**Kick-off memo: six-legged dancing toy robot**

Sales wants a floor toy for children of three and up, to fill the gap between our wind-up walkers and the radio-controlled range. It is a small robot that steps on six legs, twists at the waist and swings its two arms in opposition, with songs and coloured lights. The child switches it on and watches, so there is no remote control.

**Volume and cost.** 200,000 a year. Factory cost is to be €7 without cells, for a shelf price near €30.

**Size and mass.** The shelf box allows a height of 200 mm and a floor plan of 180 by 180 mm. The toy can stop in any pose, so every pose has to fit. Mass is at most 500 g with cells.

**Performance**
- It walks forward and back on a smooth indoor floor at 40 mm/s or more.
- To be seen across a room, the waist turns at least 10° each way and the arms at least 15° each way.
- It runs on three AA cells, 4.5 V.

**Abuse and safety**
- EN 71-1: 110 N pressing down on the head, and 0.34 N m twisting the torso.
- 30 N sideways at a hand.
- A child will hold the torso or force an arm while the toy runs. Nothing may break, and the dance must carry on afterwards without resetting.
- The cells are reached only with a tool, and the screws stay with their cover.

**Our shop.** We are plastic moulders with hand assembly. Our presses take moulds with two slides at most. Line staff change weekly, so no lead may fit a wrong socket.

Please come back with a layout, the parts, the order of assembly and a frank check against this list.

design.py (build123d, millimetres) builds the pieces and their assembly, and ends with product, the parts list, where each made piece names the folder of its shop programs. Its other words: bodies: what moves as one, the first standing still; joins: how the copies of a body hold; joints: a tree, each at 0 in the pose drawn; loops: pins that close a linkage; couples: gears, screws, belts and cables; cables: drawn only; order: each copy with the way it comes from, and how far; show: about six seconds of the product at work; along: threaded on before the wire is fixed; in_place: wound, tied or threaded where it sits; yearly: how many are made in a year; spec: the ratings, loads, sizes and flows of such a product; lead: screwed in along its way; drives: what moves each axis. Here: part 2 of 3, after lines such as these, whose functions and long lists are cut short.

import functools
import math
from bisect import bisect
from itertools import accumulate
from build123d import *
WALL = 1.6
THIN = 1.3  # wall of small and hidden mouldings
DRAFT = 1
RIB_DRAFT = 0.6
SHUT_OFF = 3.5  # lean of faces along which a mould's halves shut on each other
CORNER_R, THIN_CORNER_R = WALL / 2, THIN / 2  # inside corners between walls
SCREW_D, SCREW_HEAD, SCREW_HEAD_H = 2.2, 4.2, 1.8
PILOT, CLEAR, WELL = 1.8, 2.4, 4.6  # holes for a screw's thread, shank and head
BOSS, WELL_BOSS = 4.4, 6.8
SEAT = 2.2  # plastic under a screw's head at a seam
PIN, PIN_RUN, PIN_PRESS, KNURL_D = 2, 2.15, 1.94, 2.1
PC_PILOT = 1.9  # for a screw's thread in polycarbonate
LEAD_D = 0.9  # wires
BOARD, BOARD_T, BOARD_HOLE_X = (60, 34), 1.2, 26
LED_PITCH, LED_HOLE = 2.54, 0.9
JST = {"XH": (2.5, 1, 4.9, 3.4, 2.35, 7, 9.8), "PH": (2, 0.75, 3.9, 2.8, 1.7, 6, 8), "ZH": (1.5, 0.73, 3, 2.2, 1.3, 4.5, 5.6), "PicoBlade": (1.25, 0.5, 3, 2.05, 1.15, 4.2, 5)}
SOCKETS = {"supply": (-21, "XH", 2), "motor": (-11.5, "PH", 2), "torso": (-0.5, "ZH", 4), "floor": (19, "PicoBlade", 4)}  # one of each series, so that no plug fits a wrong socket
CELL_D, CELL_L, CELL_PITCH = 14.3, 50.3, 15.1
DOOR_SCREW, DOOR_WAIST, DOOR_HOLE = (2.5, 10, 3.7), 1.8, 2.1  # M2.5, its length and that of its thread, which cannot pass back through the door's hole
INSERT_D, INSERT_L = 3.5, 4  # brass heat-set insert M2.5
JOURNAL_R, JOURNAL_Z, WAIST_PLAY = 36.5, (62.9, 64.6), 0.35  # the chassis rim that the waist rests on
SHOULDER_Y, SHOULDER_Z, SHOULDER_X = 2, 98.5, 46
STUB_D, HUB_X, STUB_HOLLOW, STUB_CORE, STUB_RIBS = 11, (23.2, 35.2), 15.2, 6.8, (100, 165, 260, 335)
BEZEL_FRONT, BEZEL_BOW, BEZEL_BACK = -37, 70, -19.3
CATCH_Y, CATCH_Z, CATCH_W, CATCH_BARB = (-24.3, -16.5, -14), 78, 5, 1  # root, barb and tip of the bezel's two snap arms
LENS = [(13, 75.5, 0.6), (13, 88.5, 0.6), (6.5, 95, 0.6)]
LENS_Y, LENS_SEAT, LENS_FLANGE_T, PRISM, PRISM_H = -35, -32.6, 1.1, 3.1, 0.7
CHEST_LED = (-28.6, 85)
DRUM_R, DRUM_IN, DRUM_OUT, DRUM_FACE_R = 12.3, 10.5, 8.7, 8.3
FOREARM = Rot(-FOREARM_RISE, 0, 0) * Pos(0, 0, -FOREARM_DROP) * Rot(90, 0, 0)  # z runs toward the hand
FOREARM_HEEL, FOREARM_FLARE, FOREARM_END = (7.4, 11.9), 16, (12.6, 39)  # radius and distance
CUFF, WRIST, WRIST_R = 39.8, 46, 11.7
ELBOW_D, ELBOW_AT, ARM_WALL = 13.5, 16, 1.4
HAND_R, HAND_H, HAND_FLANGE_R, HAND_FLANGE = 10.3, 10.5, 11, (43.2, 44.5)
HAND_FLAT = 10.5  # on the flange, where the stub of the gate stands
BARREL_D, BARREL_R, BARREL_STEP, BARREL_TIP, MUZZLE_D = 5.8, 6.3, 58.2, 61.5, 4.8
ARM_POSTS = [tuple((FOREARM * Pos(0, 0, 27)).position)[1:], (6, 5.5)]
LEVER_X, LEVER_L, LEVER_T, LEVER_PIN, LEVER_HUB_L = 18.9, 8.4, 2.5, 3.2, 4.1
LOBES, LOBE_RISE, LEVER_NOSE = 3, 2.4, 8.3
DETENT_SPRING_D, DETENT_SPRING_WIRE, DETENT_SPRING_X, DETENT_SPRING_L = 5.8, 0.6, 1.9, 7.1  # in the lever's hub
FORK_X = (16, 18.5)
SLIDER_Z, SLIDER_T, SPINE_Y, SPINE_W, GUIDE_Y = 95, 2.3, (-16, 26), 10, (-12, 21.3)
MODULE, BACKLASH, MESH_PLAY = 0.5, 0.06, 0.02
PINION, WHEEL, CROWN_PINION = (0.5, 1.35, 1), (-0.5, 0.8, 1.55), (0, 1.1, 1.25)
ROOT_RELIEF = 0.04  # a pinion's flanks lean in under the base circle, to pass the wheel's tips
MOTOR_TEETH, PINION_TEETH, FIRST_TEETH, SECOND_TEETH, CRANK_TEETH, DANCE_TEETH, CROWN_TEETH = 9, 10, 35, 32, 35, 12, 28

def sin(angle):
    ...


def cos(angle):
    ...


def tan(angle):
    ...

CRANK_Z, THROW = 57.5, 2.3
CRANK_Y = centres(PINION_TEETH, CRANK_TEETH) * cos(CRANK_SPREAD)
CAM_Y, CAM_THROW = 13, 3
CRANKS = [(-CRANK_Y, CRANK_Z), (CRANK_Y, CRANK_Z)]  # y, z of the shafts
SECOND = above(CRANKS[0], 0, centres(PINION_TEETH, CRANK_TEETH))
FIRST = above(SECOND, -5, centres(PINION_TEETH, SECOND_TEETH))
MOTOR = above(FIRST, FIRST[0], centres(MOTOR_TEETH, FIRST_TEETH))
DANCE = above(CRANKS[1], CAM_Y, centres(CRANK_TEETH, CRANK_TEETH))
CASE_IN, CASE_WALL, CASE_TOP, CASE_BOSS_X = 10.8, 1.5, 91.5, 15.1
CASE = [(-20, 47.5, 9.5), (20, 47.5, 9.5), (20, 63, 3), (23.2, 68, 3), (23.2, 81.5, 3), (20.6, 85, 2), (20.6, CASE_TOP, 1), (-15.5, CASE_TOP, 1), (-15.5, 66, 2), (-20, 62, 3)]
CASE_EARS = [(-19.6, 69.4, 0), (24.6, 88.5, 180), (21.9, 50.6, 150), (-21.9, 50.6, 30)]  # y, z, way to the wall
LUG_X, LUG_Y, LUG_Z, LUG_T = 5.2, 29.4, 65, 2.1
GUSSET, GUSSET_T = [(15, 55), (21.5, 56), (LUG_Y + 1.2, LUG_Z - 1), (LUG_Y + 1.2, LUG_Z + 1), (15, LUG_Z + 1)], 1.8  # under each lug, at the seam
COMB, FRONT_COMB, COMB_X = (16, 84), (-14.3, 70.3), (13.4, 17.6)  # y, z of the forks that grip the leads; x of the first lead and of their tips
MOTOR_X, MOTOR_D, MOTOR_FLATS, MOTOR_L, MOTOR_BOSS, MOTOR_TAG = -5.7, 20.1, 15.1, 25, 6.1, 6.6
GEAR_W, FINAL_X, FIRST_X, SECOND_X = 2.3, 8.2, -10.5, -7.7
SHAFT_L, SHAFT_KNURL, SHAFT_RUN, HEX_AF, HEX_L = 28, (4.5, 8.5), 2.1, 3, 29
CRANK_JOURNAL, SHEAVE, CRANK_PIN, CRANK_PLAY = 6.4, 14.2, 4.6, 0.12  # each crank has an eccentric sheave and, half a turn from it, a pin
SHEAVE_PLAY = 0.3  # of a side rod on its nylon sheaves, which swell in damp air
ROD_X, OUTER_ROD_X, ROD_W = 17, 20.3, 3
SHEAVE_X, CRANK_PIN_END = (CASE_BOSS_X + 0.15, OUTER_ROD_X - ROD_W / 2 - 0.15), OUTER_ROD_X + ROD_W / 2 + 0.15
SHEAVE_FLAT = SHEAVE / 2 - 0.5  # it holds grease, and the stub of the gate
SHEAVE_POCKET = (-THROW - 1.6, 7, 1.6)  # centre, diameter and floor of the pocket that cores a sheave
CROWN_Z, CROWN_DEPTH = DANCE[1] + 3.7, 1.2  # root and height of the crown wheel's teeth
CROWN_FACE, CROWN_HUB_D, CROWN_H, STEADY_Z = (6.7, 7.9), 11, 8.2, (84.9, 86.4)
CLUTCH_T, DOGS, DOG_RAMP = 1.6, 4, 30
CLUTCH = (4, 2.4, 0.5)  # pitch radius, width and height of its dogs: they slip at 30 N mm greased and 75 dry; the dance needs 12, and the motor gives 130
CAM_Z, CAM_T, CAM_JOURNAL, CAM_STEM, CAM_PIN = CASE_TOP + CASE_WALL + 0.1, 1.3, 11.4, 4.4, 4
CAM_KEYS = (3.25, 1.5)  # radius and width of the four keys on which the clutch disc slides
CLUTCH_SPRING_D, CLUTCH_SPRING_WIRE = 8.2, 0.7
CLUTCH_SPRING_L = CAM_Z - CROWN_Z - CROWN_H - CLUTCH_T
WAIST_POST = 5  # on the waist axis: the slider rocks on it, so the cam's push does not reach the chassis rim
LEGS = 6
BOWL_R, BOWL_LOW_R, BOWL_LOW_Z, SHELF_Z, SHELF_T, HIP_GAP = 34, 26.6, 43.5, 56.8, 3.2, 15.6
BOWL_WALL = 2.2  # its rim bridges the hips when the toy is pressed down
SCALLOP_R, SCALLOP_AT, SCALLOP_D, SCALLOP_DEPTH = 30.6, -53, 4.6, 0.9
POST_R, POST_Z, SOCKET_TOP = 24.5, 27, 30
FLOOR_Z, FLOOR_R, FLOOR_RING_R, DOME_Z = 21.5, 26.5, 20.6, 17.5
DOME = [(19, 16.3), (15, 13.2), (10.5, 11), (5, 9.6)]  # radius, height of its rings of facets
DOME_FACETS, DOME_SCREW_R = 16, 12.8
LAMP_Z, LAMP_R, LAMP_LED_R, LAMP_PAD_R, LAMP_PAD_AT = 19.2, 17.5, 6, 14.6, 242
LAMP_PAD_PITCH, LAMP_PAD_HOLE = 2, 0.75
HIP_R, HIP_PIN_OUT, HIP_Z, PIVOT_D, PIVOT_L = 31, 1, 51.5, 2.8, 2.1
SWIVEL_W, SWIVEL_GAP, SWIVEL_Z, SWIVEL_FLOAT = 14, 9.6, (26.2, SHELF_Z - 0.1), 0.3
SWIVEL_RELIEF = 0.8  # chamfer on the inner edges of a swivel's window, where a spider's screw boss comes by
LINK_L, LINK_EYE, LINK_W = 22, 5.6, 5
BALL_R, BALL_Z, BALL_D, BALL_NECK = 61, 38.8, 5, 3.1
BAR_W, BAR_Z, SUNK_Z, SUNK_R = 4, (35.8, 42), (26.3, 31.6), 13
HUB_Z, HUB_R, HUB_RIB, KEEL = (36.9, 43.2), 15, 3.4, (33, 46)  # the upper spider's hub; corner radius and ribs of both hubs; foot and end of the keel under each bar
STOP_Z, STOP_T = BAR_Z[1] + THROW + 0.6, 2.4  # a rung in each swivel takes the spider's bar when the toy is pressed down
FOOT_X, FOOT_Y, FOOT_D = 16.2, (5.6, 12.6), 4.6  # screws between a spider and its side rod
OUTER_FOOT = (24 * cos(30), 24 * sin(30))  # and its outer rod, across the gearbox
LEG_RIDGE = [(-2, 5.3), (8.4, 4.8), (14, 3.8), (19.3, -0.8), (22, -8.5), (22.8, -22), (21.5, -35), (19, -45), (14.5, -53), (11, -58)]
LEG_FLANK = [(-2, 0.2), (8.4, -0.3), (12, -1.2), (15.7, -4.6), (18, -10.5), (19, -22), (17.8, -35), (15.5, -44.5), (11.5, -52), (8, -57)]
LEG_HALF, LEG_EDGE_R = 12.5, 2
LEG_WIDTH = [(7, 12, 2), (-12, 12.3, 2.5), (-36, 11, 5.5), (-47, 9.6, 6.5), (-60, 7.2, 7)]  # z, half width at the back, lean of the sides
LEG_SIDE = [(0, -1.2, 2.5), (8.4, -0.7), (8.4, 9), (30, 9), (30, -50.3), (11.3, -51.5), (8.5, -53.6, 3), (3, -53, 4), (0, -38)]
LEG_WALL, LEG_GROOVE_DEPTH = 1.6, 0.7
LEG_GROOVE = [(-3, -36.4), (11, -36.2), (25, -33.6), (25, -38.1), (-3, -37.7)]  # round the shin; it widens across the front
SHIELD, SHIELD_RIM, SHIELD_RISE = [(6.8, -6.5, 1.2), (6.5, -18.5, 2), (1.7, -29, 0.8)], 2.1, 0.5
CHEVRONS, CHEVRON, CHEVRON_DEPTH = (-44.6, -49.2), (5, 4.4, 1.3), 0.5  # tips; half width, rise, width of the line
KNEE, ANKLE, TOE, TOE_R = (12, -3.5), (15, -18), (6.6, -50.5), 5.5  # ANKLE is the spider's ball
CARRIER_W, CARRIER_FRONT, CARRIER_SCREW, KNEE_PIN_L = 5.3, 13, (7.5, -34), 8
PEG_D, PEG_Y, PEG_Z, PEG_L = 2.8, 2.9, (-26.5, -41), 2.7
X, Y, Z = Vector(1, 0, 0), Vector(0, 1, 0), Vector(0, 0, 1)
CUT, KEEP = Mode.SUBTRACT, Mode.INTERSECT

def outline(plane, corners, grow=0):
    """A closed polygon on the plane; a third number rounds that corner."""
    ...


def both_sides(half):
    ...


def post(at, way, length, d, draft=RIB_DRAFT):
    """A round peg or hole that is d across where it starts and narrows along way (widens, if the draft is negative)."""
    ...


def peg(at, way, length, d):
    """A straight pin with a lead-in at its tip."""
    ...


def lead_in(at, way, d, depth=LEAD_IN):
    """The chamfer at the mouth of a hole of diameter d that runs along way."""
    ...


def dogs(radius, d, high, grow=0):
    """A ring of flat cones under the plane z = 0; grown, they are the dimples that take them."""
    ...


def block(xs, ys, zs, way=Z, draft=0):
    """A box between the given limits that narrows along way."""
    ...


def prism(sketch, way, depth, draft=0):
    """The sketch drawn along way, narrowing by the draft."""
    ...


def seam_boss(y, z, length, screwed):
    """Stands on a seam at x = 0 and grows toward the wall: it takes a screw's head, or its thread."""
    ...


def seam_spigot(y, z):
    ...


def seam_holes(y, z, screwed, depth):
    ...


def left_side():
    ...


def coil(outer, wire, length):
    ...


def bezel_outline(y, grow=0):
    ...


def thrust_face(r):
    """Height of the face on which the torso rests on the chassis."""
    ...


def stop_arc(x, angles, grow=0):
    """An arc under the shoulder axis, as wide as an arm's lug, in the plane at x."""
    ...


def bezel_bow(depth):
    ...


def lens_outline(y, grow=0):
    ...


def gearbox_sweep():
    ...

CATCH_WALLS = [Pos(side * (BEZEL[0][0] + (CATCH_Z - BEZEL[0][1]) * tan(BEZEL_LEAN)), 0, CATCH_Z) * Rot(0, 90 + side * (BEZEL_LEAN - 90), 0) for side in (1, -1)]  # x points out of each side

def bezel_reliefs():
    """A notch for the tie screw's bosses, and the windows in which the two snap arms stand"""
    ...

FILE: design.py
def catch_taper(inner, end):
    """A snap arm narrows from its root to its tip"""
    return block((inner, CATCH_BARB + 3), (CATCH_Y[0] - 1, end), (-CATCH_W / 2 - 0.3, CATCH_W / 2 + 0.3), Y, SHUT_OFF)


def make_chest_bezel():
    with BuildPart() as bezel:
        add(prism(bezel_outline(BEZEL_BACK), -Y, 20, RIB_DRAFT))
        add(bezel_bow(0), mode=KEEP)
        add(prism(bezel_outline(-25, -2.2), -Y, 20) - bezel_bow(0.7), mode=CUT)  # the field inside the raised rim
        add(prism(bezel_outline(BEZEL_BACK + 1, -THIN), -Y, 20, RIB_DRAFT) & bezel_bow(0.7 + THIN), mode=CUT)
        add(prism(lens_outline(LENS_SEAT, 1.3), -Y, 6) & bezel_bow(1))  # seat of the lens
        add(prism(lens_outline(LENS_SEAT, 0.05), -Y, 6, RIB_DRAFT), mode=CUT)
        add(gearbox_sweep(), mode=CUT)
        add(bezel_reliefs(), mode=CUT)
        root, barb, tip = CATCH_Y
        arm = outline(Plane.XY, [(-THIN - 0.05, root - 0.3), (-0.07, root - 0.3), (0, barb), (CATCH_BARB, barb), (CATCH_BARB, barb + 0.4), (-0.3, tip), (0.1 - THIN, tip)])
        add([wall * (Pos(0, 0, -CATCH_W) * prism(arm, Z, 2 * CATCH_W) & catch_taper(-3, tip + 1)) for wall in CATCH_WALLS])  # snap arms
    return bezel.part


def make_chest_lens():
    low, led = LENS[0][1] + 0.3, Vector(0, *CHEST_LED)
    cells = [(PRISM * (i - 3.5), low + PRISM * (j + 0.5)) for i in range(8) for j in range(6) if abs(i - 3.5) + j < 7]
    with BuildPart() as lens:
        add(prism(lens_outline(LENS_SEAT, -0.05), -Y, LENS_SEAT - LENS_Y, DRAFT))
        extrude(lens_outline(LENS_SEAT, 1), -LENS_FLANGE_T)
        add(prism(lens_outline(LENS_Y + THIN + 3, -1.35), -Y, 3, DRAFT), mode=CUT)
        add([Solid.make_wedge(PRISM - 0.2, PRISM_H, PRISM - 0.2, 1.3, 1.3, 1.6, 1.6, Plane((x + PRISM / 2 - 0.1, LENS_Y, z - PRISM / 2 + 0.1), x_dir=-X, z_dir=Z)) for x, z in cells])
        add(post(led, -Y, led.Y - LENS_Y - 0.5, 5.4, -DRAFT))  # socket of the lamp
        add(post(led, -Y, 4.6, 3.12), mode=CUT)
    return lens.part


def make_slider():
    """Origin: under the hole for the cam's pin. Its slot rides on the gearbox's post, and its ends turn the torso."""
    y, half, slot = SHOULDER_Y - CAM_Y, LEVER_PIN / 2 + 2.1, LEVER_PIN / 2 + 0.1
    reach = LEVER_L + LEVER_PIN / 2 + 0.6
    with BuildPart() as slider:
        with BuildSketch():
            with Locations((0, SPINE_Y[0] - CAM_Y)):
                RectangleRounded(SPINE_W, SPINE_Y[1] - SPINE_Y[0], 0.5, align=(Align.CENTER, Align.MIN))
            with Locations((0, y)):
                Rectangle(2 * FORK_X[1], 2 * half)
            with Locations((0, -CAM_Y)):
                RectangleRounded(WAIST_POST + 12, 2 * CAM_THROW + WAIST_POST + 4, 4)
                SlotCenterToCenter(2 * CAM_THROW + 0.6, WAIST_POST + 0.15, rotation=90, mode=CUT)
            Circle(CAM_PIN / 2 + 0.1, mode=CUT)
        extrude(amount=SLIDER_T)
        for side in (-1, 1):  # the left fork stands up and the right one hangs, so that the arms oppose
            root, tip = SLIDER_T * (side > 0), SHOULDER_Z - SLIDER_Z + side * reach
            add(block([side * x for x in FORK_X], (y - half, y + half), (root, tip), Z * side, RIB_DRAFT))
            add(block((side * 15, side * 20), (y - slot, y + slot), (tip, tip - side * 5), -Z * side, RIB_DRAFT), mode=CUT)
            mouth = [(side * (FORK_X[1] + 0.2), y - slot - 0.8), (side * (FORK_X[1] - 0.8), y - slot + 0.2), (side * (FORK_X[1] - 0.8), y + slot - 0.2), (side * (FORK_X[1] + 0.2), y + slot + 0.8)]
            add(prism(outline(Plane.XY.offset(tip), mouth), -Z * side, 5), mode=CUT)  # lead-in for the lever's pin
    return slider.part


def lobes(x, way, start):
    """Pointed helical lobes round the x axis: they stand on the plane at x and rise along way, the first at the angle start."""
    half, inner, outer = 180 / LOBES, LEVER_NOSE / 2 - 0.5, STUB_D / 2 + 0.5

    def section(angle, high):
        return Wire.make_polygon([(x + way * h, r * cos(angle), r * sin(angle)) for r, h in ((inner, -0.5), (outer, -0.5), (outer, high), (inner, high))])

    flanks = [Solid.make_loft([section(start + side * half * k / 6.3, LOBE_RISE * (1 - k / 6.3)) for k in range(7)]) for side in (-1, 1)]
    return [Rot(360 * k / LOBES, 0, 0) * (flanks[0] + flanks[1]) for k in range(LOBES)]


def make_arm_lever():
    """A spring in its nose draws its lobes into the arm's stub; they ride up when the arm is held or forced, and slide home when it is let go."""
    floor = DETENT_SPRING_X + DETENT_SPRING_L
    with BuildPart() as lever:
        with BuildSketch(Plane.YZ):
            with Locations((0, LEVER_L / 2)):
                SlotCenterToCenter(LEVER_L, LEVER_PIN + 2.4, rotation=90)
            Circle(STUB_D / 2 - 0.3)
        extrude(amount=LEVER_T)
        add(post((LEVER_T, 0, 0), X, LEVER_HUB_L - LEVER_T, STUB_D + 1.7))  # collar: it keeps the arm in its bearing
        add(peg((0, 0, LEVER_L), -X, LEVER_X - FORK_X[0], LEVER_PIN))
        add(post((LEVER_HUB_L, 0, 0), X, floor + 1.2 - LEVER_HUB_L, LEVER_NOSE))
        add([lobe & post((LEVER_T, 0, 0), X, LEVER_HUB_L + LOBE_RISE - LEVER_T - 0.2, STUB_D - 0.2, 0) for lobe in lobes(LEVER_HUB_L, 1, 90)])
        add([post((0, 0, 0), X, floor, DETENT_SPRING_D + 0.65), post((0, 0, 0), X, floor + 2, BOSS + 0.2, 0)], mode=CUT)
    return lever.part


def make_detent_spring():
    return coil(DETENT_SPRING_D, DETENT_SPRING_WIRE, DETENT_SPRING_L)


# ================================================================ arms
@functools.cache
def arm_body(inset):
    """Shoulder drum, elbow and forearm as one solid, drawn in by inset."""
    r, face = DRUM_R - inset, DRUM_OUT - inset
    end, (front, back) = (FOREARM_END[0] - inset, FOREARM_END[1]), HAND_FLANGE[::-1]
    if inset >= THIN:  # the hand's flange lies in a groove
        wrist = [(end[0], 41.5), (9.8, 41.8), (9.8, back - 0.1), (HAND_FLANGE_R + 0.1, back - 0.02), (HAND_FLANGE_R + 0.1, front + 0.03), (HAND_R + 0.1, front + 0.08), (HAND_R + 0.1, WRIST + 1), (0, WRIST + 1)]
    elif inset:
        wrist = [(WRIST_R - 0.1, front), (HAND_R + 0.1, WRIST - 0.5), (HAND_R + 0.1, WRIST + 40), (0, WRIST + 40)]
    else:
        wrist = [(end[0] - 0.4, CUFF - 0.4), (end[0], CUFF), (WRIST_R + 0.5, WRIST - 1.2), (WRIST_R - 0.3, WRIST - 0.1), (0, WRIST + 0.6)]
    with BuildSketch(Plane.XZ) as forearm:
        with BuildLine():
            heel = CenterArc((0, FOREARM_HEEL[1]), FOREARM_HEEL[0] - inset, -90, 90 - FOREARM_FLARE)
            TangentArc(heel @ 1, end, tangent=heel % 1)
            Polyline(end, *wrist, heel @ 0)
        make_face()
    with BuildPart() as body:
        revolve(outline(Plane.YX, [(0, inset - DRUM_IN), (r - 0.3, inset - DRUM_IN, max(1.8 - inset, CORNER_R)), (r, 0), (r - 0.2, face - 3.6, 4 - inset), (DRUM_FACE_R - inset / 2, face, 2 - inset), (0, face)]), Axis.X)
        add(FOREARM * Rot(0, 0, -60) * Solid.revolve(forearm.sketch.face(), 360, Axis.Z))
        elbow = (FOREARM * Pos(0, 1, ELBOW_AT)).position
        add(Solid.make_cylinder(ELBOW_D / 2 - inset, elbow.length, Plane((0, 0, 0), x_dir=X, z_dir=elbow)))
    return body.part


def arm_half(inner, left):
    """The inner half carries the stub and takes the screws' heads."""
    stub_end, spigot_end = SHOULDER_X - LEVER_X - LEVER_HUB_L, SHOULDER_X - LEVER_X - DETENT_SPRING_X
    socket = spigot_end - DETENT_SPRING_L - 1.4  # floor of the socket for the lever's nose
    with BuildPart() as arm:
        add(arm_body(0))
        add(arm_body(ARM_WALL), mode=CUT)
        add(FOREARM * block((-1.1, 1.1), (-HAND_FLANGE_R - 0.05, -9), (41, HAND_FLANGE[0])), mode=CUT)  # notch for the hand's key
        if inner:
            mirror(about=Plane.YZ, mode=Mode.REPLACE)
        add(left_side(), mode=KEEP)
        clip = mirror(arm_body(ARM_WALL / 2), Plane.YZ, mode=Mode.PRIVATE) if inner else arm_body(ARM_WALL / 2)
        if inner:
            # the stub goes on through the drum as a tube, tied to its wall by ribs
            add(post((DRUM_IN - 0.5, 0, 0), -X, DRUM_IN - 2, STUB_D - 0.6))
            fillet(arm.edges(Select.LAST).sort_by(Axis.X)[-1], CORNER_R)
            add([Rot(angle, 0, 0) * block((1.5, DRUM_IN - 0.5), (STUB_CORE / 2 + 0.6, DRUM_R), (-0.65, 0.65), -X, RIB_DRAFT) & clip for angle in STUB_RIBS])
            fillet([edge for edge in arm.edges(Select.NEW) if edge.center().X > DRUM_IN - ARM_WALL - 0.01], THIN_CORNER_R)
        add([seam_boss(y, z, 14, inner) & clip for y, z in ARM_POSTS])
        if inner:
            add([post((DRUM_IN - 0.5, 0, 0), X, stub_end - DRUM_IN + 0.3, STUB_D), post((DRUM_IN, 0, 0), X, 0.5, STUB_D + 0.9, 45)])
            add(prism(stop_arc(DRUM_IN - 0.5, (0, 0)), X, 4.5, RIB_DRAFT))
            add(post((socket, 0, 0), X, 8, LEVER_NOSE + 0.1, -RIB_DRAFT), mode=CUT)
            add(lobes(stub_end, -1, 90 if left else 270), mode=CUT)
            add(post((socket, 0, 0), X, spigot_end - socket, BOSS))
            add([post((1, 0, 0), X, STUB_HOLLOW - 1, STUB_CORE), post((spigot_end, 0, 0), -X, 8, PILOT)], mode=CUT)
        else:
            add([seam_spigot(y, z) for y, z in ARM_POSTS])
        add([hole for y, z in ARM_POSTS for hole in seam_holes(y, z, inner, 15 if inner else 5.5)], mode=CUT)
        if inner == left:
            mirror(about=Plane.YZ, mode=Mode.REPLACE)
    return arm.part


def make_left_arm_outer():
    return arm_half(False, True)


def make_left_arm_inner():
    return arm_half(True, True)


def make_right_arm_outer():
    return arm_half(False, False)


def make_right_arm_inner():
    return arm_half(True, False)


def hand_dome(inset):
    r = HAND_R - inset
    with BuildSketch(Plane.XZ) as profile:
        with BuildLine():
            edge = Polyline((0, WRIST + HAND_H - inset), (0, HAND_FLANGE[0]), (r, HAND_FLANGE[0]), (r - 0.08, WRIST + 0.7))
            TangentArc(edge @ 0, edge @ 1, tangent=(1, 0))
        make_face()
    return Rot(0, 0, 45) * Solid.revolve(profile.sketch.face(), 360, Axis.Z)


def make_hand():
    barrels = [Vector(BARREL_R * cos(a), BARREL_R * sin(a)) for a in range(0, 360, 90)]
    with BuildPart() as hand:
        add(hand_dome(0))
        add(post((0, 0, HAND_FLANGE[0]), Z, HAND_FLANGE[1] - HAND_FLANGE[0], 2 * HAND_FLANGE_R, 0) - block((-5, 5), (HAND_FLAT, 12), (40, 46)))
        add([post(at + Z * (WRIST + 2), Z, BARREL_STEP - WRIST - 2, BARREL_D + 0.2, DRAFT) for at in barrels])
        add([post(at + Z * BARREL_STEP, Z, BARREL_TIP - BARREL_STEP, MUZZLE_D, DRAFT) for at in barrels])
        fillet(hand.edges().group_by(Axis.Z)[-1], 0.5)
        add(hand_dome(THIN), mode=CUT)
        add([post(at + Z * WRIST, Z, BARREL_STEP - WRIST - 1, BARREL_D - 2.6, DRAFT) for at in barrels], mode=CUT)
        add([post(at + Z * BARREL_TIP, -Z, 2.8, MUZZLE_D - 2.4, 3) for at in barrels], mode=CUT)
        add(block((-1, 1), (-HAND_FLANGE_R + 0.1, -9.5), (42, HAND_FLANGE[0])))  # key
    return hand.part


# ================================================================ gearbox
def half_tooth(count, shift, r):
    """Half the angle, in radians, that an involute tooth of 20 degrees spans at radius r."""
    pitch = MODULE * count / 2
    roll = math.acos(min(pitch * cos(20) / r, 1))
    return (MODULE * (math.pi / 2 + 2 * shift * tan(20)) - BACKLASH) / (2 * pitch) + tan(20) - math.radians(20) - math.tan(roll) + roll


def teeth(count, form, x):
    """Involute teeth in the plane at x; the first points to +y."""
    shift, addendum, dedendum = form
    pitch = MODULE * count / 2
    base, root, tip = pitch * cos(20), pitch - MODULE * dedendum, pitch + MODULE * addendum

    def flank(r, turn, side):
        angle = turn + side * math.degrees(half_tooth(count, shift, r) - ROOT_RELIEF / r * (r < base and count < 17))
        return r * cos(angle), r * sin(angle)

    start, edges = max(base, root), []
    for k in range(count):
        turn = 360 * k / count
        for side in (-1, 1):
            edges.append(Edge.make_spline([Vector(flank(start + (tip - start) * (n / 4) ** 1.5, turn, side)) for n in range(5)]))
            if start > root:
                edges.append(Edge.make_line(flank(root, turn, side), flank(start, turn, side)))
        edges += [Edge.make_line(flank(tip, turn, -1), flank(tip, turn, 1)), Edge.make_line(flank(root, turn, 1), flank(root, turn + 360 / count, -1))]
    with BuildSketch(Plane.YZ.offset(x)) as sketch:
        add(Face(Wire(edges)))
    return sketch.sketch


def hexagon(plane, across_flats):
    with BuildSketch(plane) as sketch:
        RegularPolygon(across_flats / 2, 6, major_radius=False)
    return sketch.sketch


def shaft_bore():
    return post((-SHAFT_L / 2, 0, 0), X, SHAFT_L, PIN_PRESS, 0)


def make_motor_pinion():
    with BuildPart() as pinion:
        extrude(teeth(MOTOR_TEETH, PINION, FIRST_X - 0.1), 3.1)
        add(shaft_bore(), mode=CUT)  # pressed on the knurl of the motor's shaft
    return pinion.part


def make_first_gear():
    with BuildPart() as gear:
        extrude(teeth(FIRST_TEETH, WHEEL, FIRST_X), GEAR_W)
        extrude(teeth(PINION_TEETH, PINION, FIRST_X + GEAR_W), 3.4)
        add(shaft_bore(), mode=CUT)
    return gear.part


def make_second_gear():
    with BuildPart() as gear:
        extrude(teeth(SECOND_TEETH, WHEEL, SECOND_X), GEAR_W)
        add(post((FINAL_X - 0.6, 0, 0), -X, FINAL_X - 0.6 - SECOND_X - GEAR_W, 6.6, -RIB_DRAFT))
        extrude(teeth(PINION_TEETH, PINION, FINAL_X - 0.6), 3)
        add(shaft_bore(), mode=CUT)
    return gear.part


def make_dance_gear():
    with BuildPart() as gear:
        extrude(teeth(CRANK_TEETH, PINION, FINAL_X), GEAR_W)
        extrude(teeth(DANCE_TEETH, CROWN_PINION, FINAL_X), -2.2)
        add(shaft_bore(), mode=CUT)
    return gear.part


def make_crank_gear():
    """Origin: the middle of the crankshaft."""
    with BuildPart() as gear:
        extrude(teeth(CRANK_TEETH, WHEEL, FINAL_X), GEAR_W)
        add(post((FINAL_X, 0, 0), -X, 3.5, CRANK_JOURNAL))
        extrude(hexagon(Plane.YZ, HEX_AF - 0.06), CASE_IN, mode=CUT)
        add(post((FINAL_X, 5.5, 0), X, GEAR_W, 1.6, 0), mode=CUT)  # timing hole: those of both gears go in facing the rear
    return gear.part


def make_crank():
    """Origin: the middle of the crankshaft; the sheave lies toward -y and the pin toward +y."""
    inner, outer = SHEAVE_X
    with BuildPart() as crank:
        add(peg((inner, 0, 0), -X, inner - FINAL_X - GEAR_W - 0.1, CRANK_JOURNAL))
        add(peg((inner, -THROW, 0), X, outer - inner, SHEAVE))
        add(block((inner, outer), (-10, 10), (SHEAVE_FLAT, 10)), mode=CUT)
        add(peg((outer, THROW, 0), X, CRANK_PIN_END - outer, CRANK_PIN))
        add(post((outer, SHEAVE_POCKET[0], 0), -X, outer - inner - SHEAVE_POCKET[2], SHEAVE_POCKET[1], 2), mode=CUT)
        extrude(hexagon(Plane.YZ, HEX_AF - 0.06), HEX_L / 2 + 0.2, mode=CUT)  # pressed on to a gauge, not to the floor
        add(post((CRANK_PIN_END, THROW, 0), -X, 6.5, PILOT), mode=CUT)
    return crank.part


def make_crankshaft():
    with BuildPart() as shaft:
        extrude(hexagon(Plane.YZ, HEX_AF), HEX_L / 2, both=True)
    return shaft.part


def crown_tooth_section(r):
    """Across a tooth at radius r: a rack that rolls on the pinion at the circle which keeps pace with r; its tip keeps a land."""
    base, pace, root = MODULE * DANCE_TEETH / 2 * cos(20), r * DANCE_TEETH / CROWN_TEETH, CROWN_Z - DANCE[1]
    slope = math.tan(math.acos(base / pace))
    half = math.pi * r / CROWN_TEETH - pace * half_tooth(DANCE_TEETH, CROWN_PINION[0], pace) - BACKLASH / 2
    tip = max(root - CROWN_DEPTH, pace - (half - 0.08) / slope, base**2 / pace - 0.1)
    foot, land = [half + (level - pace) * slope for level in (root - 0.3, tip)]
    return outline(Plane.YZ.offset(r), both_sides([(foot, 0.1), (foot, -0.3), (land, tip - root)])).face()


def make_crown_wheel():
    shoulder, rim = STEADY_Z[0] - CROWN_Z, CROWN_FACE[1] + 0.15  # the shoulder bears under the steady, and keeps the teeth in mesh
    with BuildPart() as wheel:
        drum = [(rim, 0), (rim - 0.05, 1.4), (7.2, 2.4), (7.1, shoulder), (CROWN_HUB_D / 2, shoulder), (CROWN_HUB_D / 2, CROWN_H)]
        revolve(outline(Plane.XZ, [(0, 0), (3.5, 0), (3.7, shoulder - 1.4), (5.3, shoulder - 1.4), (5.5, 0), *drum, (0, CROWN_H)]), Axis.Z)
        tooth = loft([crown_tooth_section(r) for r in (CROWN_FACE[0], CROWN_FACE[0] + 0.3, sum(CROWN_FACE) / 2 + 0.1, CROWN_FACE[1])], ruled=True, mode=Mode.PRIVATE)
        with PolarLocations(0, CROWN_TEETH):
            add(tooth)
        add(post((0, 0, CROWN_H), -Z, CROWN_H, CAM_STEM + 0.15), mode=CUT)
        with Locations((0, 0, CROWN_H)):
            add(dogs(*CLUTCH, 0.03), mode=CUT)
    return wheel.part


def cam_keys(grow=0):
    """The cam shaft's section under its disc: the keys stand between the clutch's dogs."""
    with BuildSketch() as sketch:
        Circle(CAM_STEM / 2 + 0.1 + grow)
        for turn in (-45, 45):
            Rectangle(2 * (CAM_KEYS[0] + grow), CAM_KEYS[1] + 2 * grow, rotation=turn)
    return sketch.sketch


def make_clutch_disc():
    """Its dogs ride out of the crown wheel's dimples when the torso is held."""
    with BuildPart() as disc:
        add(post((0, 0, 0), Z, CLUTCH_T, CROWN_HUB_D, 0))
        add(dogs(*CLUTCH))
        extrude(cam_keys(0.08), CLUTCH_T, mode=CUT)
    return disc.part


def make_clutch_spring():
    return coil(CLUTCH_SPRING_D, CLUTCH_SPRING_WIRE, CLUTCH_SPRING_L)


def make_cam_shaft():
    """Origin: under the cam's disc; the pin lies toward +x."""
    shoulder = CROWN_Z + CROWN_H + 0.15 - CAM_Z
    with BuildPart() as cam:
        add(post((0, 0, 0), Z, CAM_T, CAM_JOURNAL + 2.2, 0))
        add(post((0, 0, 0), -Z, 2.8, CAM_JOURNAL, 0))
        add(post((0, 0, 0), -Z, 2.8, CLUTCH_SPRING_D + 0.5, 0), mode=CUT)  # seat of the spring
        extrude(cam_keys(), shoulder, taper=RIB_DRAFT)
        add(post((0, 0, shoulder), -Z, CROWN_H + 0.15, CAM_STEM))
        add(peg((CAM_THROW, 0, CAM_T), Z, SLIDER_Z + SLIDER_T + 0.4 - CAM_Z - CAM_T, CAM_PIN))
        add(post((0, 0, CROWN_Z - CAM_Z), Z, CAM_Z - CROWN_Z - 1, PILOT), mode=CUT)
    return cam.part


@functools.cache
def case_body(inset):
    """Half of the gearbox as one solid, from the seam to +x."""
    half = prism(outline(Plane.YZ, CASE, CASE_WALL - inset), X, CASE_IN + CASE_WALL - inset, DRAFT)
    return half.fillet(1.5 * CASE_WALL - inset, half.faces().sort_by(Axis.X)[-1].edges())


def lead_fork(y, z, level):
    """Two prongs that grip the leads as they pass upright, or level."""
    prongs = [block((CASE_IN + 1, COMB_X[1]), (side * (LEAD_D / 2 - 0.06), side * 1.8), (-1.2, 1.2), X, RIB_DRAFT) for side in (-1, 1)]
    return [Pos(0, y, z) * Rot(90 * level, 0, 0) * prong for prong in prongs]


def motor_cradle(grow, start):
    with BuildSketch(Plane.YZ.offset(start)) as can:
        with Locations(MOTOR):
            Circle(MOTOR_D / 2 + 0.15 + grow)
            Rectangle(2 * MOTOR_D, MOTOR_FLATS + 0.3 + 2 * grow, mode=KEEP)
    cradle = prism(can.sketch, X, MOTOR_X + MOTOR_L + grow - start, RIB_DRAFT)
    return cradle.fillet(THIN_CORNER_R + grow, cradle.faces().sort_by(Axis.X)[-1].edges())


def pinion_room():
    """Behind the motor's boss the collar is bored out from outside, clear of the pinion."""
    return post((1.5 - MOTOR_X, *MOTOR), X, 8, MOTOR_BOSS + 0.6, -SHUT_OFF)


def cam_bearings(grow=0):
    return [post((0, CAM_Y, STEADY_Z[0] - 1), Z, 3.5, CROWN_HUB_D + 0.2, 0), post((0, CAM_Y, CASE_TOP - 1), Z, 3.5 + 30 * bool(grow), CAM_JOURNAL + 0.2 + grow, 0)]

def case_half(left):
    """The left half holds the motor and the screws' threads."""
    with BuildPart() as case:
        add(case_body(0))
        for y, z, way in CASE_EARS:
            with BuildSketch(Plane.YZ) as ear:
                SlotCenterPoint((y + 2 * cos(way), z + 2 * sin(way)), (y, z), BOSS + 0.6)
            extrude(ear.sketch, 6 if left else SEAT, taper=DRAFT)
        for end in (-1, 1):  # slotted lugs that are screwed to the chassis
            add(block((0, LUG_X + 3), (end * 15, end * (LUG_Y + 2.6)), (LUG_Z, LUG_Z + LUG_T), X, RIB_DRAFT))
            add(prism(outline(Plane.YZ, [(end * y, z) for y, z in GUSSET]), X, GUSSET_T, DRAFT))
            add(block((LUG_X - CLEAR / 2, 12), (end * LUG_Y - CLEAR / 2, end * LUG_Y + CLEAR / 2), (LUG_Z - 1, LUG_Z + 3), -X, RIB_DRAFT), mode=CUT)
        bearings = [(at, PIN + 2.8) for at in (FIRST, SECOND, DANCE)] + [(at, CRANK_JOURNAL + 3.2) for at in CRANKS]
        add([post((CASE_IN, *at), X, CASE_BOSS_X - CASE_IN, d, 2) for at, d in bearings])
        fillet(case.edges(Select.LAST).group_by(Axis.X)[0], THIN_CORNER_R)
        add(lead_fork(*COMB, False) + ([] if left else lead_fork(*FRONT_COMB, True)))
        add(peg((0, 0, CASE_TOP + 0.5), Z, SLIDER_Z + SLIDER_T + 0.8 - CASE_TOP - 0.5, WAIST_POST) & left_side())
        if left:
            add(motor_cradle(THIN, CASE_IN - 1))
        add(case_body(CASE_WALL), mode=CUT)
        add(block((0, CASE_IN + 0.1), (CAM_Y - 7.1, 21.2), STEADY_Z, -X, RIB_DRAFT))  # steady for the crown wheel
        fillet([edge for edge in case.edges(Select.NEW) if edge.length > 5 and edge.center().X > 1], THIN_CORNER_R)
        add(cam_bearings(), mode=CUT)
        if left:
            add(motor_cradle(0, CASE_IN - 1), mode=CUT)
            add(block((MOTOR_X + MOTOR_L - 1, 30), (MOTOR[0] - 7.7, MOTOR[0] + 7.7), (MOTOR[1] - 3.4, MOTOR[1] + 3.4)), mode=CUT)
            add([seam_spigot(y, z) for y, z, _ in CASE_EARS])
            add([post((-1, y, z), X, 8, PILOT) for y, z, _ in CASE_EARS], mode=CUT)
        else:  # a collar centres the motor's boss and is open toward the first gear
            collar = post((-MOTOR_X, *MOTOR), X, CASE_IN + MOTOR_X, MOTOR_BOSS + 3.4, -DRAFT) - post((-MOTOR_X, *MOTOR), X, CASE_IN + MOTOR_X, MOTOR_BOSS + 0.08, RIB_DRAFT) - lead_in((-MOTOR_X, *MOTOR), X, MOTOR_BOSS)
            add(collar - post((-MOTOR_X, *FIRST), X, 8, MODULE * FIRST_TEETH + 2.2, DRAFT))
            add(pinion_room(), mode=CUT)
            add([hole for y, z, _ in CASE_EARS for hole in seam_holes(y, z, True, 1)[1:]], mode=CUT)
        for y, z in (FIRST, SECOND, DANCE):
            add([post((CASE_IN - 1, y, z), X, SHAFT_L / 2 + 1.1 - CASE_IN, SHAFT_RUN, 0), lead_in((CASE_IN, y, z), X, SHAFT_RUN)], mode=CUT)
        add([post((CASE_IN - 1, y, z), X, 7, CRANK_JOURNAL + CRANK_PLAY, 0) for y, z in CRANKS], mode=CUT)
        if not left:
            mirror(about=Plane.YZ, mode=Mode.REPLACE)
    return case.part


def make_gearbox_left():
    return case_half(True)


def make_gearbox_right():
    return case_half(False)


def rod_foot(x, y, face):
    """The boss for a spider's screw at x and y: round on one side, and straight from there to the rod's face."""
    way = math.copysign(1, x - face)
    with BuildSketch(Plane.XY.offset(BAR_Z[1])) as foot:
        with Locations((x, y)):
            Circle(FOOT_D / 2 - 0.1)
        add(outline(Plane.XY, [(x, y - FOOT_D / 2 + 0.1), (x, y + FOOT_D / 2 - 0.1), (face, y + FOOT_D / 2), (face, y - FOOT_D / 2)]))
        with Locations((face - way * FOOT_D / 2, y)):
            Rectangle(FOOT_D, 2 * FOOT_D, mode=CUT)
    return prism(foot.sketch, Z, 8.2)


def make_side_rod():
    """Rides on the two sheaves of one side; drawn in its place on the right."""
    foot, face = BAR_Z[1], -ROD_X - ROD_W / 2
    with BuildPart() as rod:
        with BuildSketch(Plane.YZ.offset(face)):
            with Locations(*CRANKS):
                Circle(SHEAVE / 2 + 1.6)
            add(outline(Plane.XY, [(-CRANK_Y, CRANK_Z + 4), (-5, CRANK_Z - 7), (FOOT_Y[0] - 1.5, foot + 6), (FOOT_Y[0] - 1.5, foot), (FOOT_Y[1] + 1.5, foot), (FOOT_Y[1] + 1.5, CRANK_Z + 4)]))
        extrude(amount=ROD_W)
        add([rod_foot(-FOOT_X, y, face) for y in FOOT_Y])
        add([post((face, y, z), X, 2 * ROD_W, SHEAVE + SHEAVE_PLAY, 0) for y, z in CRANKS], mode=CUT)
        add([post((-FOOT_X, y, foot), Z, 7.5, PILOT) for y in FOOT_Y], mode=CUT)
    return rod.part


def make_outer_rod():
    """Rides on the two crank pins across the gearbox from a spider's side rod, so that the spider cannot roll; drawn in its place on the left."""
    foot, face, (x, y) = BAR_Z[1], OUTER_ROD_X - ROD_W / 2, OUTER_FOOT
    with BuildPart() as rod:
        with BuildSketch(Plane.YZ.offset(face)):
            with Locations((0, CRANK_Z)):
                SlotCenterToCenter(2 * CRANK_Y, CRANK_PIN + 3.4)
            add(outline(Plane.XY, [(0, CRANK_Z - 3), (y - 3.5, foot + 6), (y - 3.5, foot), (y + 1.5, foot), (y + 1.5, CRANK_Z - 3), (CRANK_Y, CRANK_Z)]))
        extrude(amount=ROD_W)
        add(rod_foot(x, y, face))
        add([post((face, *at), X, 2 * ROD_W, CRANK_PIN + CRANK_PLAY + 0.04, 0) for at in CRANKS], mode=CUT)
        add(post((x, y, foot), Z, 7.5, PILOT), mode=CUT)
    return rod.part


SPIDER_SCREWS = [*[(-FOOT_X, y) for y in FOOT_Y], OUTER_FOOT]


def both_ways(sketch, low, high):
    """A level sketch drawn down to low and up to high, with draft from its own plane."""
    z = sketch.center().Z
    return [prism(sketch, way, depth, DRAFT) for way, depth in ((Z, high - z), (-Z, z - low)) if depth > 0.01]


def spider_hub(z, grow=0):
    """A triangle whose corners lie on the bars."""
    return outline(Plane.XY.offset(z), [(p.X, p.Y) for p in round_about(HUB_R + 2 * grow, 0, 3, -90)])


def spider(sunk):
    """Three bars that end in balls, on a three-cornered hub; the first points to -y. The lower spider's hub is sunk, to pass under the upper one's."""
    low, high = BAR_Z
    start, end, half = SUNK_R if sunk else HUB_R - 2 * HUB_RIB, BALL_R - 4.4, BAR_W / 2  # the bar ends just clear of the ball's socket, to keep the neck short
    if sunk:
        under = [(start, SUNK_Z[0]), (SUNK_R + 5.5, SUNK_Z[0]), (POST_R - 1, KEEL[0])]
    else:
        under = [(start, HUB_Z[0]), (SUNK_R - 3, HUB_Z[0]), (SUNK_R + 2, KEEL[0]), (POST_R - 1, KEEL[0])]
    side = [*under, (KEEL[1], low), (end, low), (end, BALL_Z + 2.2), (BALL_R - 9, BALL_Z + 2.2), (BALL_R - 16, high), (start, high)]
    with BuildPart() as bar:
        add(both_ways(outline(Plane.XY.offset(BALL_Z), [(start, -half), (end, -half), (end, half), (start, half)]), SUNK_Z[0] - 1, high + 1))
        extrude(outline(Plane.XZ, side), BAR_W, both=True, mode=KEEP)
        add(Solid.make_cone(half + 0.15, BALL_NECK / 2, 3.4, Plane((BALL_R - 5, 0, BALL_Z), x_dir=Y, z_dir=X)))
        add(Solid.make_sphere(BALL_D / 2, Plane((BALL_R, 0, BALL_Z), x_dir=Y, z_dir=X)))
        if sunk:
            add(block((HUB_R - HUB_RIB - 1, SUNK_R + 1), (0.15 - half, half - 0.15), SUNK_Z, -Z, DRAFT))
    with BuildPart() as part:  # its middle
        with PolarLocations(0, 3, start_angle=-90):
            add(bar.part)
        level, (foot, top) = (SUNK_Z[1], SUNK_Z) if sunk else (BALL_Z, HUB_Z)
        add(both_ways(spider_hub(level), foot, top))
        add([prism(spider_hub(level, -HUB_RIB), way, 7, -DRAFT) for way in (Z, -Z)], mode=CUT)
        with BuildSketch(Plane.XY.offset(BALL_Z), mode=Mode.PRIVATE) as pad:
            with Locations((-FOOT_X, sum(FOOT_Y) / 2)):
                SlotCenterToCenter(FOOT_Y[1] - FOOT_Y[0], WELL_BOSS + 0.8, rotation=90)
        add(both_ways(pad.sketch, KEEL[0], high))
        add([post((*OUTER_FOOT, BALL_Z), way, depth, WELL_BOSS + 1, DRAFT) for way, depth in ((Z, high - BALL_Z), (-Z, BALL_Z - KEEL[0]))])
        add([post((x, y, BALL_Z), -Z, BALL_Z - SUNK_Z[0], WELL, -RIB_DRAFT) for x, y in SPIDER_SCREWS], mode=CUT)
        add([post((x, y, low), Z, high - low, CLEAR, 0) for x, y in SPIDER_SCREWS], mode=CUT)
    return part.part


def make_upper_spider():
    return spider(False)


def make_lower_spider():
    return spider(True)


# ================================================================ chassis
def round_about(radius, z, count=LEGS, start=0):
    return [Vector(radius * cos(start + 360 * k / count), radius * sin(start + 360 * k / count), z) for k in range(count)]


def hip_slots(top):
    foot = BOWL_LOW_Z - 1
    half = HIP_GAP / 2 + 0.05 + (top - foot) * tan(SHUT_OFF)
    slot = block((20, 42), (-half, half), (foot, top), Z, SHUT_OFF)
    return [Rot(0, 0, 90 + 360 * k / LEGS) * slot for k in range(LEGS)]


def make_chassis_bowl():
    under, top = JOURNAL_Z
    with BuildPart() as bowl:
        profile = [(JOURNAL_R, top), (JOURNAL_R, under), (BOWL_R, under), (BOWL_R - 0.2, SHELF_Z), (BOWL_LOW_R, BOWL_LOW_Z), (BOWL_LOW_R - BOWL_WALL, BOWL_LOW_Z), (BOWL_R - BOWL_WALL - 0.3, SHELF_Z + 0.6), (BOWL_R - BOWL_WALL, thrust_face(BOWL_R - BOWL_WALL))]
        revolve(outline(Plane.XZ, profile), Axis.Z)
        add(hip_slots(SHELF_Z), mode=CUT)
        under_skin = Solid.make_cone(BOWL_LOW_R - SCALLOP_DEPTH, BOWL_R - 0.2 - SCALLOP_DEPTH, SHELF_Z - BOWL_LOW_Z, Plane.XY.offset(BOWL_LOW_Z))
        add([post(at, Z, SHELF_Z - BOWL_LOW_Z, SCALLOP_D) - under_skin for at in round_about(SCALLOP_R, BOWL_LOW_Z, 2, SCALLOP_AT)], mode=CUT)
        for k in range(LEGS):  # a shelf over each hip; those in front and behind carry the gearbox
            inner = HIP_R - 3 if k % 3 else LUG_Y - 2.7
            shelf = block((inner, BOWL_R + 2), (-HIP_GAP / 2, HIP_GAP / 2), (SHELF_Z, SHELF_Z + SHELF_T), Z, 2) & post((0, 0, SHELF_Z), Z, 5, 2 * BOWL_R - 1.6, 0)
            add(Rot(0, 0, 90 + 360 * k / LEGS) * shelf)
        lugs = [(x, y, LUG_Z) for x in (-LUG_X, LUG_X) for y in (-LUG_Y, LUG_Y)]
        add([post(at, -Z, LUG_Z - SHELF_Z - 0.3, BOSS + 0.4, -DRAFT) for at in lugs])
        add([block((x - 1.9, x + 1.9), (y, y * 1.1), (SHELF_Z + 1, top - 0.2), Z, DRAFT) for x, y, _ in lugs])
        add([post(at, way, length, BOSS + 0.35) for at in round_about(POST_R, BOWL_LOW_Z) for way, length in ((Z, 2.5), (-Z, BOWL_LOW_Z - POST_Z))])
        add([post(at, -Z, 6.5, PILOT) for at in lugs], mode=CUT)
        add([post(at, Z, 9.5, PILOT) for at in round_about(POST_R, POST_Z)], mode=CUT)
        add([post(at, -Z, 8.2, 2.2) for at in round_about(POST_R, BOWL_LOW_Z + 2.5)], mode=CUT)
        add([post(at, Z, PIVOT_L + 0.1, PIVOT_D + 0.2, 0) for at in round_about(HIP_R, SHELF_Z, start=90)], mode=CUT)
    return bowl.part


DOME_SCREWS = round_about(DOME_SCREW_R, 0, 3, 30)
LAMP_PADS = [Rot(0, 0, 180 - LAMP_PAD_AT) * Pos(LAMP_PAD_R, 0) * pad for pad in GridLocations(LAMP_PAD_PITCH, LAMP_PAD_PITCH, 2, 2)]  # on the board, which hangs face down


def make_bottom_plate():
    top = FLOOR_Z + WALL
    with BuildPart() as plate:
        with BuildSketch(Plane.XY.offset(FLOOR_Z)):
            Circle(FLOOR_R)
            with PolarLocations(HIP_R - 4, LEGS, start_angle=90):
                SlotCenterToCenter(8, 9)
            with PolarLocations(POST_R, LEGS):
                Circle(3.9)
            Circle(LAMP_LED_R + 3, mode=CUT)
            with Locations(Rot(0, 0, LAMP_PAD_AT) * Pos(LAMP_PAD_R, 0)):  # way for the lamps' wires
                Circle(2.8, mode=CUT)
        extrude(amount=WALL)
        revolve(outline(Plane.XZ, [(FLOOR_RING_R + 0.1, FLOOR_Z), (FLOOR_RING_R, DOME_Z), (FLOOR_RING_R - 1.3, DOME_Z), (FLOOR_RING_R - 1.4, FLOOR_Z)]), Axis.Z)
        fillet(plate.edges(Select.LAST).filter_by(GeomType.CIRCLE).group_by(Axis.Z)[-1], CORNER_R)
        add([post(at, Z, SWIVEL_Z[0] - SWIVEL_FLOAT - top, PIVOT_D + 3.4, DRAFT) for at in round_about(HIP_R, top, start=90)])
        add([post(at, Z, SOCKET_TOP - top, WELL_BOSS + 0.6, DRAFT) for at in round_about(POST_R, top)])
        add([post(at + Z * FLOOR_Z, -Z, FLOOR_Z - LAMP_Z - BOARD_T, BOSS + 0.4, 0) for at in DOME_SCREWS])
        add([post(at, Z, 6, PIVOT_D + 0.15, -RIB_DRAFT) for at in round_about(HIP_R, FLOOR_Z, start=90)], mode=CUT)
        add([post(at + Z * LAMP_Z, Z, 6, CLEAR, 0) for at in DOME_SCREWS], mode=CUT)
        for at in round_about(POST_R, 0):
            add([post(at + Z * POST_Z, Z, 4, BOSS + 0.15, -2), post(at + Z * (POST_Z - 1.5), -Z, 5, WELL, -DRAFT), post(at + Z * FLOOR_Z, Z, 9, CLEAR, 0)], mode=CUT)
    return plate.part


def dome_body(inset):
    rings = [(DOME[0][0] - 1.6 * inset, DOME[0][1] + 0.3 * inset), *[(r - 0.4 * inset, z + inset) for r, z in DOME[1:]]]
    rings = [(rings[0][0] + 0.1, DOME_Z), *rings]
    return Solid.make_loft([Wire.make_polygon(round_about(r, z, DOME_FACETS)) for r, z in rings], ruled=True)


def make_light_dome():
    with BuildPart() as dome:
        add(post((0, 0, DOME_Z), -Z, 1.1, 2 * FLOOR_RING_R - 0.4, 0))
        add(dome_body(0))
        add(dome_body(THIN), mode=CUT)
        for at in DOME_SCREWS:
            add(post(at + Z * DOME_Z, Z, LAMP_Z - DOME_Z, BOSS, 0))
            add(post(at + Z * DOME_Z, -Z, 8, BOSS, -DRAFT) & dome_body(THIN / 2))
            add(post(at + Z * LAMP_Z, -Z, 6.1, PC_PILOT), mode=CUT)
    return dome.part


LAMP_LEDS = [Rot(0, 0, a) * Pos(LAMP_LED_R, 0) * Rot(0, 0, 90) for a in (90, 210, 330)]


def make_lamp_board():
    with BuildPart() as board:
        with BuildSketch():
            Circle(LAMP_R)
            with Locations(*DOME_SCREWS):
                Circle(CLEAR / 2, mode=CUT)
            with Locations(*LAMP_LEDS), GridLocations(LED_PITCH, 0, 2, 1):
                Circle(LED_HOLE / 2, mode=CUT)
            with Locations(*LAMP_PADS):
                Circle(LAMP_PAD_HOLE / 2, mode=CUT)
        extrude(amount=BOARD_T)
    return board.part


# ================================================================ legs
def make_hip_swivel():
    """Origin: on its upright axis at floor level; x points outward."""
    low, high = SWIVEL_Z
    frame = both_sides([(SWIVEL_W / 2, low, 2), (SWIVEL_W / 2, high, 1)])
    window = both_sides([(SWIVEL_GAP / 2, low + 2.2, 1), (SWIVEL_GAP / 2, high - 1.9, 0.3)])
    with BuildPart() as swivel:
        for way, depth in ((X, 3), (-X, 2.6)):
            add(prism(outline(Plane.YZ, frame), way, depth, DRAFT) - prism(outline(Plane.YZ, window), way, depth))
            add(block((0, depth * way.X), (-SWIVEL_GAP / 2 - 1, SWIVEL_GAP / 2 + 1), (STOP_Z, STOP_Z + STOP_T), way, DRAFT))
        chamfer(swivel.faces().sort_by(Axis.X)[0].inner_wires().sort_by(Axis.Z)[0].edges().filter_by(Axis.Z), SWIVEL_RELIEF)
        add([post((HIP_PIN_OUT, side * SWIVEL_GAP / 2, HIP_Z), Y * side, (SWIVEL_W - SWIVEL_GAP) / 2 - 0.1, LINK_EYE, 0) for side in (-1, 1)])
        add([peg((0, 0, low + 1), -Z, PIVOT_L + 1, PIVOT_D), peg((0, 0, high - 1), Z, PIVOT_L + 1, PIVOT_D)])
        add(post((HIP_PIN_OUT, -SWIVEL_W, HIP_Z), Y, 2 * SWIVEL_W, PIN_PRESS, 0), mode=CUT)
    return swivel.part


def make_leg_link():
    """Origin: the hip pin; x runs to the knee."""
    with BuildPart() as link:
        with BuildSketch(Plane.XZ):
            with Locations((LINK_L / 2, 0)):
                SlotCenterToCenter(LINK_L, LINK_EYE)
        extrude(amount=LINK_W / 2, both=True, taper=DRAFT)
        add([post((0, side * LINK_W / 2, 0), Y * side, (SWIVEL_GAP - LINK_W) / 2 - 0.15, LINK_EYE - 0.4, DRAFT) for side in (-1, 1)])
        for side in (-1, 1):  # cored to an I section
            with BuildSketch(Plane.XZ.offset(side * LINK_W / 2)):
                with Locations((LINK_L / 2, 0)):
                    SlotOverall(LINK_L - LINK_EYE - 0.6, LINK_EYE - 2.8)
            extrude(amount=-side * 1.2, mode=CUT)
        add([post((x, 0, 0), Y * side, SWIVEL_GAP / 2, PIN_RUN, -RIB_DRAFT) for x in (0, LINK_L) for side in (-1, 1)], mode=CUT)
    return link.part


def leg_profile(points, y, inset):
    moved = []
    for k, (x, z) in enumerate(points):
        along = (Vector(*points[min(k + 1, len(points) - 1)]) - Vector(*points[max(k - 1, 0)])).normalized()
        moved.append(Vector(x + inset * along.Y * (k > 0), y, z - inset * along.X))
    heel = Vector(points[0][0], y, moved[-1].Z)
    return Wire([Edge.make_spline(moved, parameters=list(range(len(moved)))), Edge.make_line(moved[-1], heel), Edge.make_line(heel, moved[0])])


@functools.cache
def leg_body(inset):
    """The leg as one solid, drawn in by inset: an arched front between two leaning sides."""
    front = Solid.make_loft([leg_profile(LEG_FLANK, -LEG_HALF - 0.5, inset * 1.1), leg_profile(LEG_RIDGE, 0, inset), leg_profile(LEG_FLANK, LEG_HALF + 0.5, inset * 1.1)])
    sides = Solid.make_loft([Wire.make_polygon([(x, side * (half - inset - x * tan(lean)), z) for x, side in ((-1, -1), (25, -1), (25, 1), (-1, 1))]) for z, half, lean in LEG_WIDTH])
    leg = front & sides
    if inset > 0:
        return leg
    creases = [edge for edge in leg.edges() if edge.length > 50 and edge.center().X > 10]
    return leg.solid().fillet(LEG_EDGE_R - inset, creases)


def leg_cut(corners, reach=20):
    return prism(outline(Plane.XZ.offset(reach), corners), Y, 2 * reach)


def leg_notch():
    """Where the link leaves the top of the shell."""
    return block((-3, LEG_SIDE[1][0]), (-10.2, 10.2), (-5, 9), X, 2)


def make_leg_shell():
    front = Plane.YZ.offset(CARRIER_FRONT - 1)
    with BuildPart() as shell:
        add(leg_body(0))
        add((prism(outline(front, both_sides(SHIELD)), X, 15) - prism(outline(front, both_sides([c[:2] for c in SHIELD]), -SHIELD_RIM), X, 15)) & leg_body(-SHIELD_RISE))
        add(leg_cut(LEG_GROOVE) - leg_body(LEG_GROOVE_DEPTH), mode=CUT)
        half, rise, line = CHEVRON
        for tip in CHEVRONS:
            chevron = outline(front, [(0, tip), (half, tip + rise), (half, tip + rise + line), (0, tip + line), (-half, tip + rise + line), (-half, tip + rise)])
            add(prism(chevron, X, 15) - leg_body(CHEVRON_DEPTH), mode=CUT)
        add(leg_body(LEG_WALL), mode=CUT)
        add(leg_cut(LEG_SIDE), mode=KEEP)
        add(leg_notch(), mode=CUT)
        # sockets for the carrier's pegs and ribs that embrace it
        with BuildSketch(Plane.YZ.offset(CARRIER_FRONT), mode=Mode.PRIVATE) as sockets:
            with Locations(*[(0, z) for z in PEG_Z]):
                SlotCenterToCenter(2 * PEG_Y, PEG_D + 2.2)
        inside = [Solid.extrude_taper(face, X * 12, -RIB_DRAFT) for face in sockets.sketch.faces()]
        inside += [block((CARRIER_FRONT, 24), (side * (CARRIER_W + 0.05), side * (CARRIER_W + 1.35)), (-8, -20), -X, RIB_DRAFT) for side in (-1, 1)]
        add([piece & leg_body(LEG_WALL / 2) for piece in inside])
        add([post((CARRIER_FRONT, y, z), X, PEG_L + 0.2, PEG_D + 0.06, 0) for y in (-PEG_Y, PEG_Y) for z in PEG_Z], mode=CUT)
        add([post((CARRIER_FRONT, y, PEG_Z[0]), X, 7.2, PEG_D - 0.3, DRAFT) for y in (-PEG_Y, PEG_Y)], mode=CUT)
    return shell.part


def carrier_outline(inset):
    with BuildSketch(Plane.XZ) as sketch:
        corners = [(KNEE[0] - 4, 0, 3), (KNEE[0] + 3.4, 0, 3.3), (ANKLE[0] + 4, ANKLE[1] + 4, 3), (ANKLE[0] + 4, ANKLE[1] - 4, 3), (CARRIER_FRONT, ANKLE[1] - 5.2)]
        corners += [(CARRIER_FRONT, -44), (TOE[0] + TOE_R - 0.05, TOE[1]), (TOE[0] - TOE_R + 0.05, TOE[1]), (2, -22, 3)]
        add(outline(Plane.XY, corners))
        with Locations(TOE):
            Circle(TOE_R)
        if inset:
            offset(amount=-inset, kind=Kind.INTERSECTION)
    return sketch.sketch


def carrier_mouth():
    """The back is open where the link and the spider's bar come in."""
    return prism(outline(Plane.XZ, [(0, 1), (KNEE[0] + 6, 1), (KNEE[0] + 6, KNEE[1] - 3.8), (KNEE[0], KNEE[1] - 5), (KNEE[0], ANKLE[1] - 3.6), (0, ANKLE[1] - 3.6)], 0.15), Y, CARRIER_W - 1.5, SHUT_OFF)


def carrier_half(screwed):
    """Two halves close round the ball and the knee pin; their lower end is the toe."""
    ball, seam = Vector(ANKLE[0], 0, ANKLE[1]), Rot(0, 0, 90)
    x, z = CARRIER_SCREW
    with BuildPart() as carrier:
        add(prism(carrier_outline(0), Y, CARRIER_W, DRAFT))
        pocket = prism(carrier_outline(THIN), Y, CARRIER_W - 1.5, DRAFT)
        add([pocket.fillet(THIN_CORNER_R, pocket.faces().sort_by(Axis.Y)[-1].edges()), carrier_mouth()], mode=CUT)
        add(post(ball, Y, CARRIER_W - 1, BALL_D + 2.6, -DRAFT))
        add(post((KNEE[0], LINK_W / 2 + 0.15, KNEE[1]), Y, 1.5, LINK_EYE, 0))
        add(seam * seam_boss(-x, z, CARRIER_W - 1, screwed))
        add([peg((CARRIER_FRONT - 0.5, PEG_Y, z), X, PEG_L + 0.5, PEG_D) for z in PEG_Z])
        add(Solid.make_sphere(BALL_D / 2 + 0.1, Plane(ball, x_dir=X, z_dir=Y)), mode=CUT)
        add(Solid.make_cone(1.55, 3.3, 4.5, Plane(ball, x_dir=Y, z_dir=(-cos(16.5), 0, sin(16.5)))), mode=CUT)  # mouth of the socket
        add(post((KNEE[0], 0, KNEE[1]), Y, KNEE_PIN_L / 2 + 0.1, PIN + 0.06, 0), mode=CUT)
        if not screwed:
            add(seam * seam_spigot(-x, z))
        add([seam * hole for hole in seam_holes(-x, z, screwed, 8)], mode=CUT)
        if screwed:
            mirror(about=Plane.XZ, mode=Mode.REPLACE)
    return carrier.part


def make_leg_carrier():
    return carrier_half(False)


def make_carrier_cover():
    return carrier_half(True)


# ================================================================ bought parts
WASHER_HEAD_SCREW_L = 5


def screw(length, washer=0):
    with BuildPart() as part:
        head = [(washer / 2, 0), (washer / 2, 0.5), (SCREW_HEAD / 2, 0.5)] if washer else [(SCREW_HEAD / 2, 0)]
        revolve(outline(Plane.XZ, [(0, -length), (0.2, -length), (SCREW_D / 2, 1.76 - length), (SCREW_D / 2, 0), *head, (SCREW_HEAD / 2, 1.05), (1.4, SCREW_HEAD_H), (0, SCREW_HEAD_H)]), Axis.Z)
        with Locations((0, 0, SCREW_HEAD_H)):
            Box(2.2, 0.5, 2, mode=CUT)
            Box(0.5, 2.2, 2, mode=CUT)
    return part.part


def dowel(length, knurl=None):
    with BuildPart() as pin:
        Cylinder(PIN / 2, length, align=(Align.CENTER, Align.CENTER, Align.MIN))
        chamfer(pin.edges().filter_by(GeomType.CIRCLE), 0.2)
        if knurl:
            with BuildSketch(Plane.XY.offset(knurl[0])):
                with PolarLocations(KNURL_D / 2 - 0.2, 10):
                    RegularPolygon(0.2, 4)
            extrude(amount=knurl[1] - knurl[0])
    return pin.part


def led(d, tall):
    with BuildPart() as lamp:
        revolve(outline(Plane.XZ, [(0, 0), (d / 2 + 0.4, 0), (d / 2 + 0.4, 1), (d / 2, 1), (d / 2, tall, d / 2 - 0.05), (0, tall)]), Axis.Z)
        with GridLocations(2.5, 0, 2, 1):
            Box(0.5, 0.5, 4, align=(Align.CENTER, Align.CENTER, Align.MAX))
    return lamp.part


def make_door_screw():
    """Origin: under the head."""
    d, length, thread = DOOR_SCREW
    with BuildPart() as part:
        shank = [(0, -length), (d / 2 - 0.25, -length), (d / 2, 0.25 - length), (d / 2, thread - length), (DOOR_WAIST / 2, thread - length), (DOOR_WAIST / 2, 0)]
        revolve(outline(Plane.XZ, [*shank, (d, 0), (d, 1.3), (1.6, 2.1), (0, 2.1)]), Axis.Z)
        with Locations((0, 0, 2.1)):
            Box(2.8, 0.6, 2.4, mode=CUT)
            Box(0.6, 2.8, 2.4, mode=CUT)
    return part.part


def make_door_insert():
    with BuildPart() as insert:
        add(post((0, 0, 0), -Z, INSERT_L, INSERT_D, 0))
        add(post((0, 0, 0), -Z, INSERT_L, DOOR_SCREW[0], 0), mode=CUT)
    return insert.part


def make_cell():
    with BuildPart() as cell:
        revolve(outline(Plane.XZ, [(0, 0), (CELL_D / 2, 0, 0.5), (CELL_D / 2, CELL_L - 1.2, 0.5), (2.55, CELL_L - 1.2), (2.55, CELL_L), (0, CELL_L)]), Axis.Z)
    return cell.part


def socket(name):
    _, series, poles = SOCKETS[name]
    pitch, hole, ends, front, back, high, mated = JST[series]
    with BuildPart() as part:
        wide = pitch * (poles - 1) + ends
        add(block((-wide / 2, wide / 2), (-front, back), (0, high)))
        add(block((0.5 - wide / 2, wide / 2 - 0.5), (0.6 - front, back - 0.5), (high, mated)))
        with GridLocations(pitch, 0, poles, 1):
            Box(0.66 * hole, 0.66 * hole, 3.2, align=(Align.CENTER, Align.CENTER, Align.MAX))
    return part.part
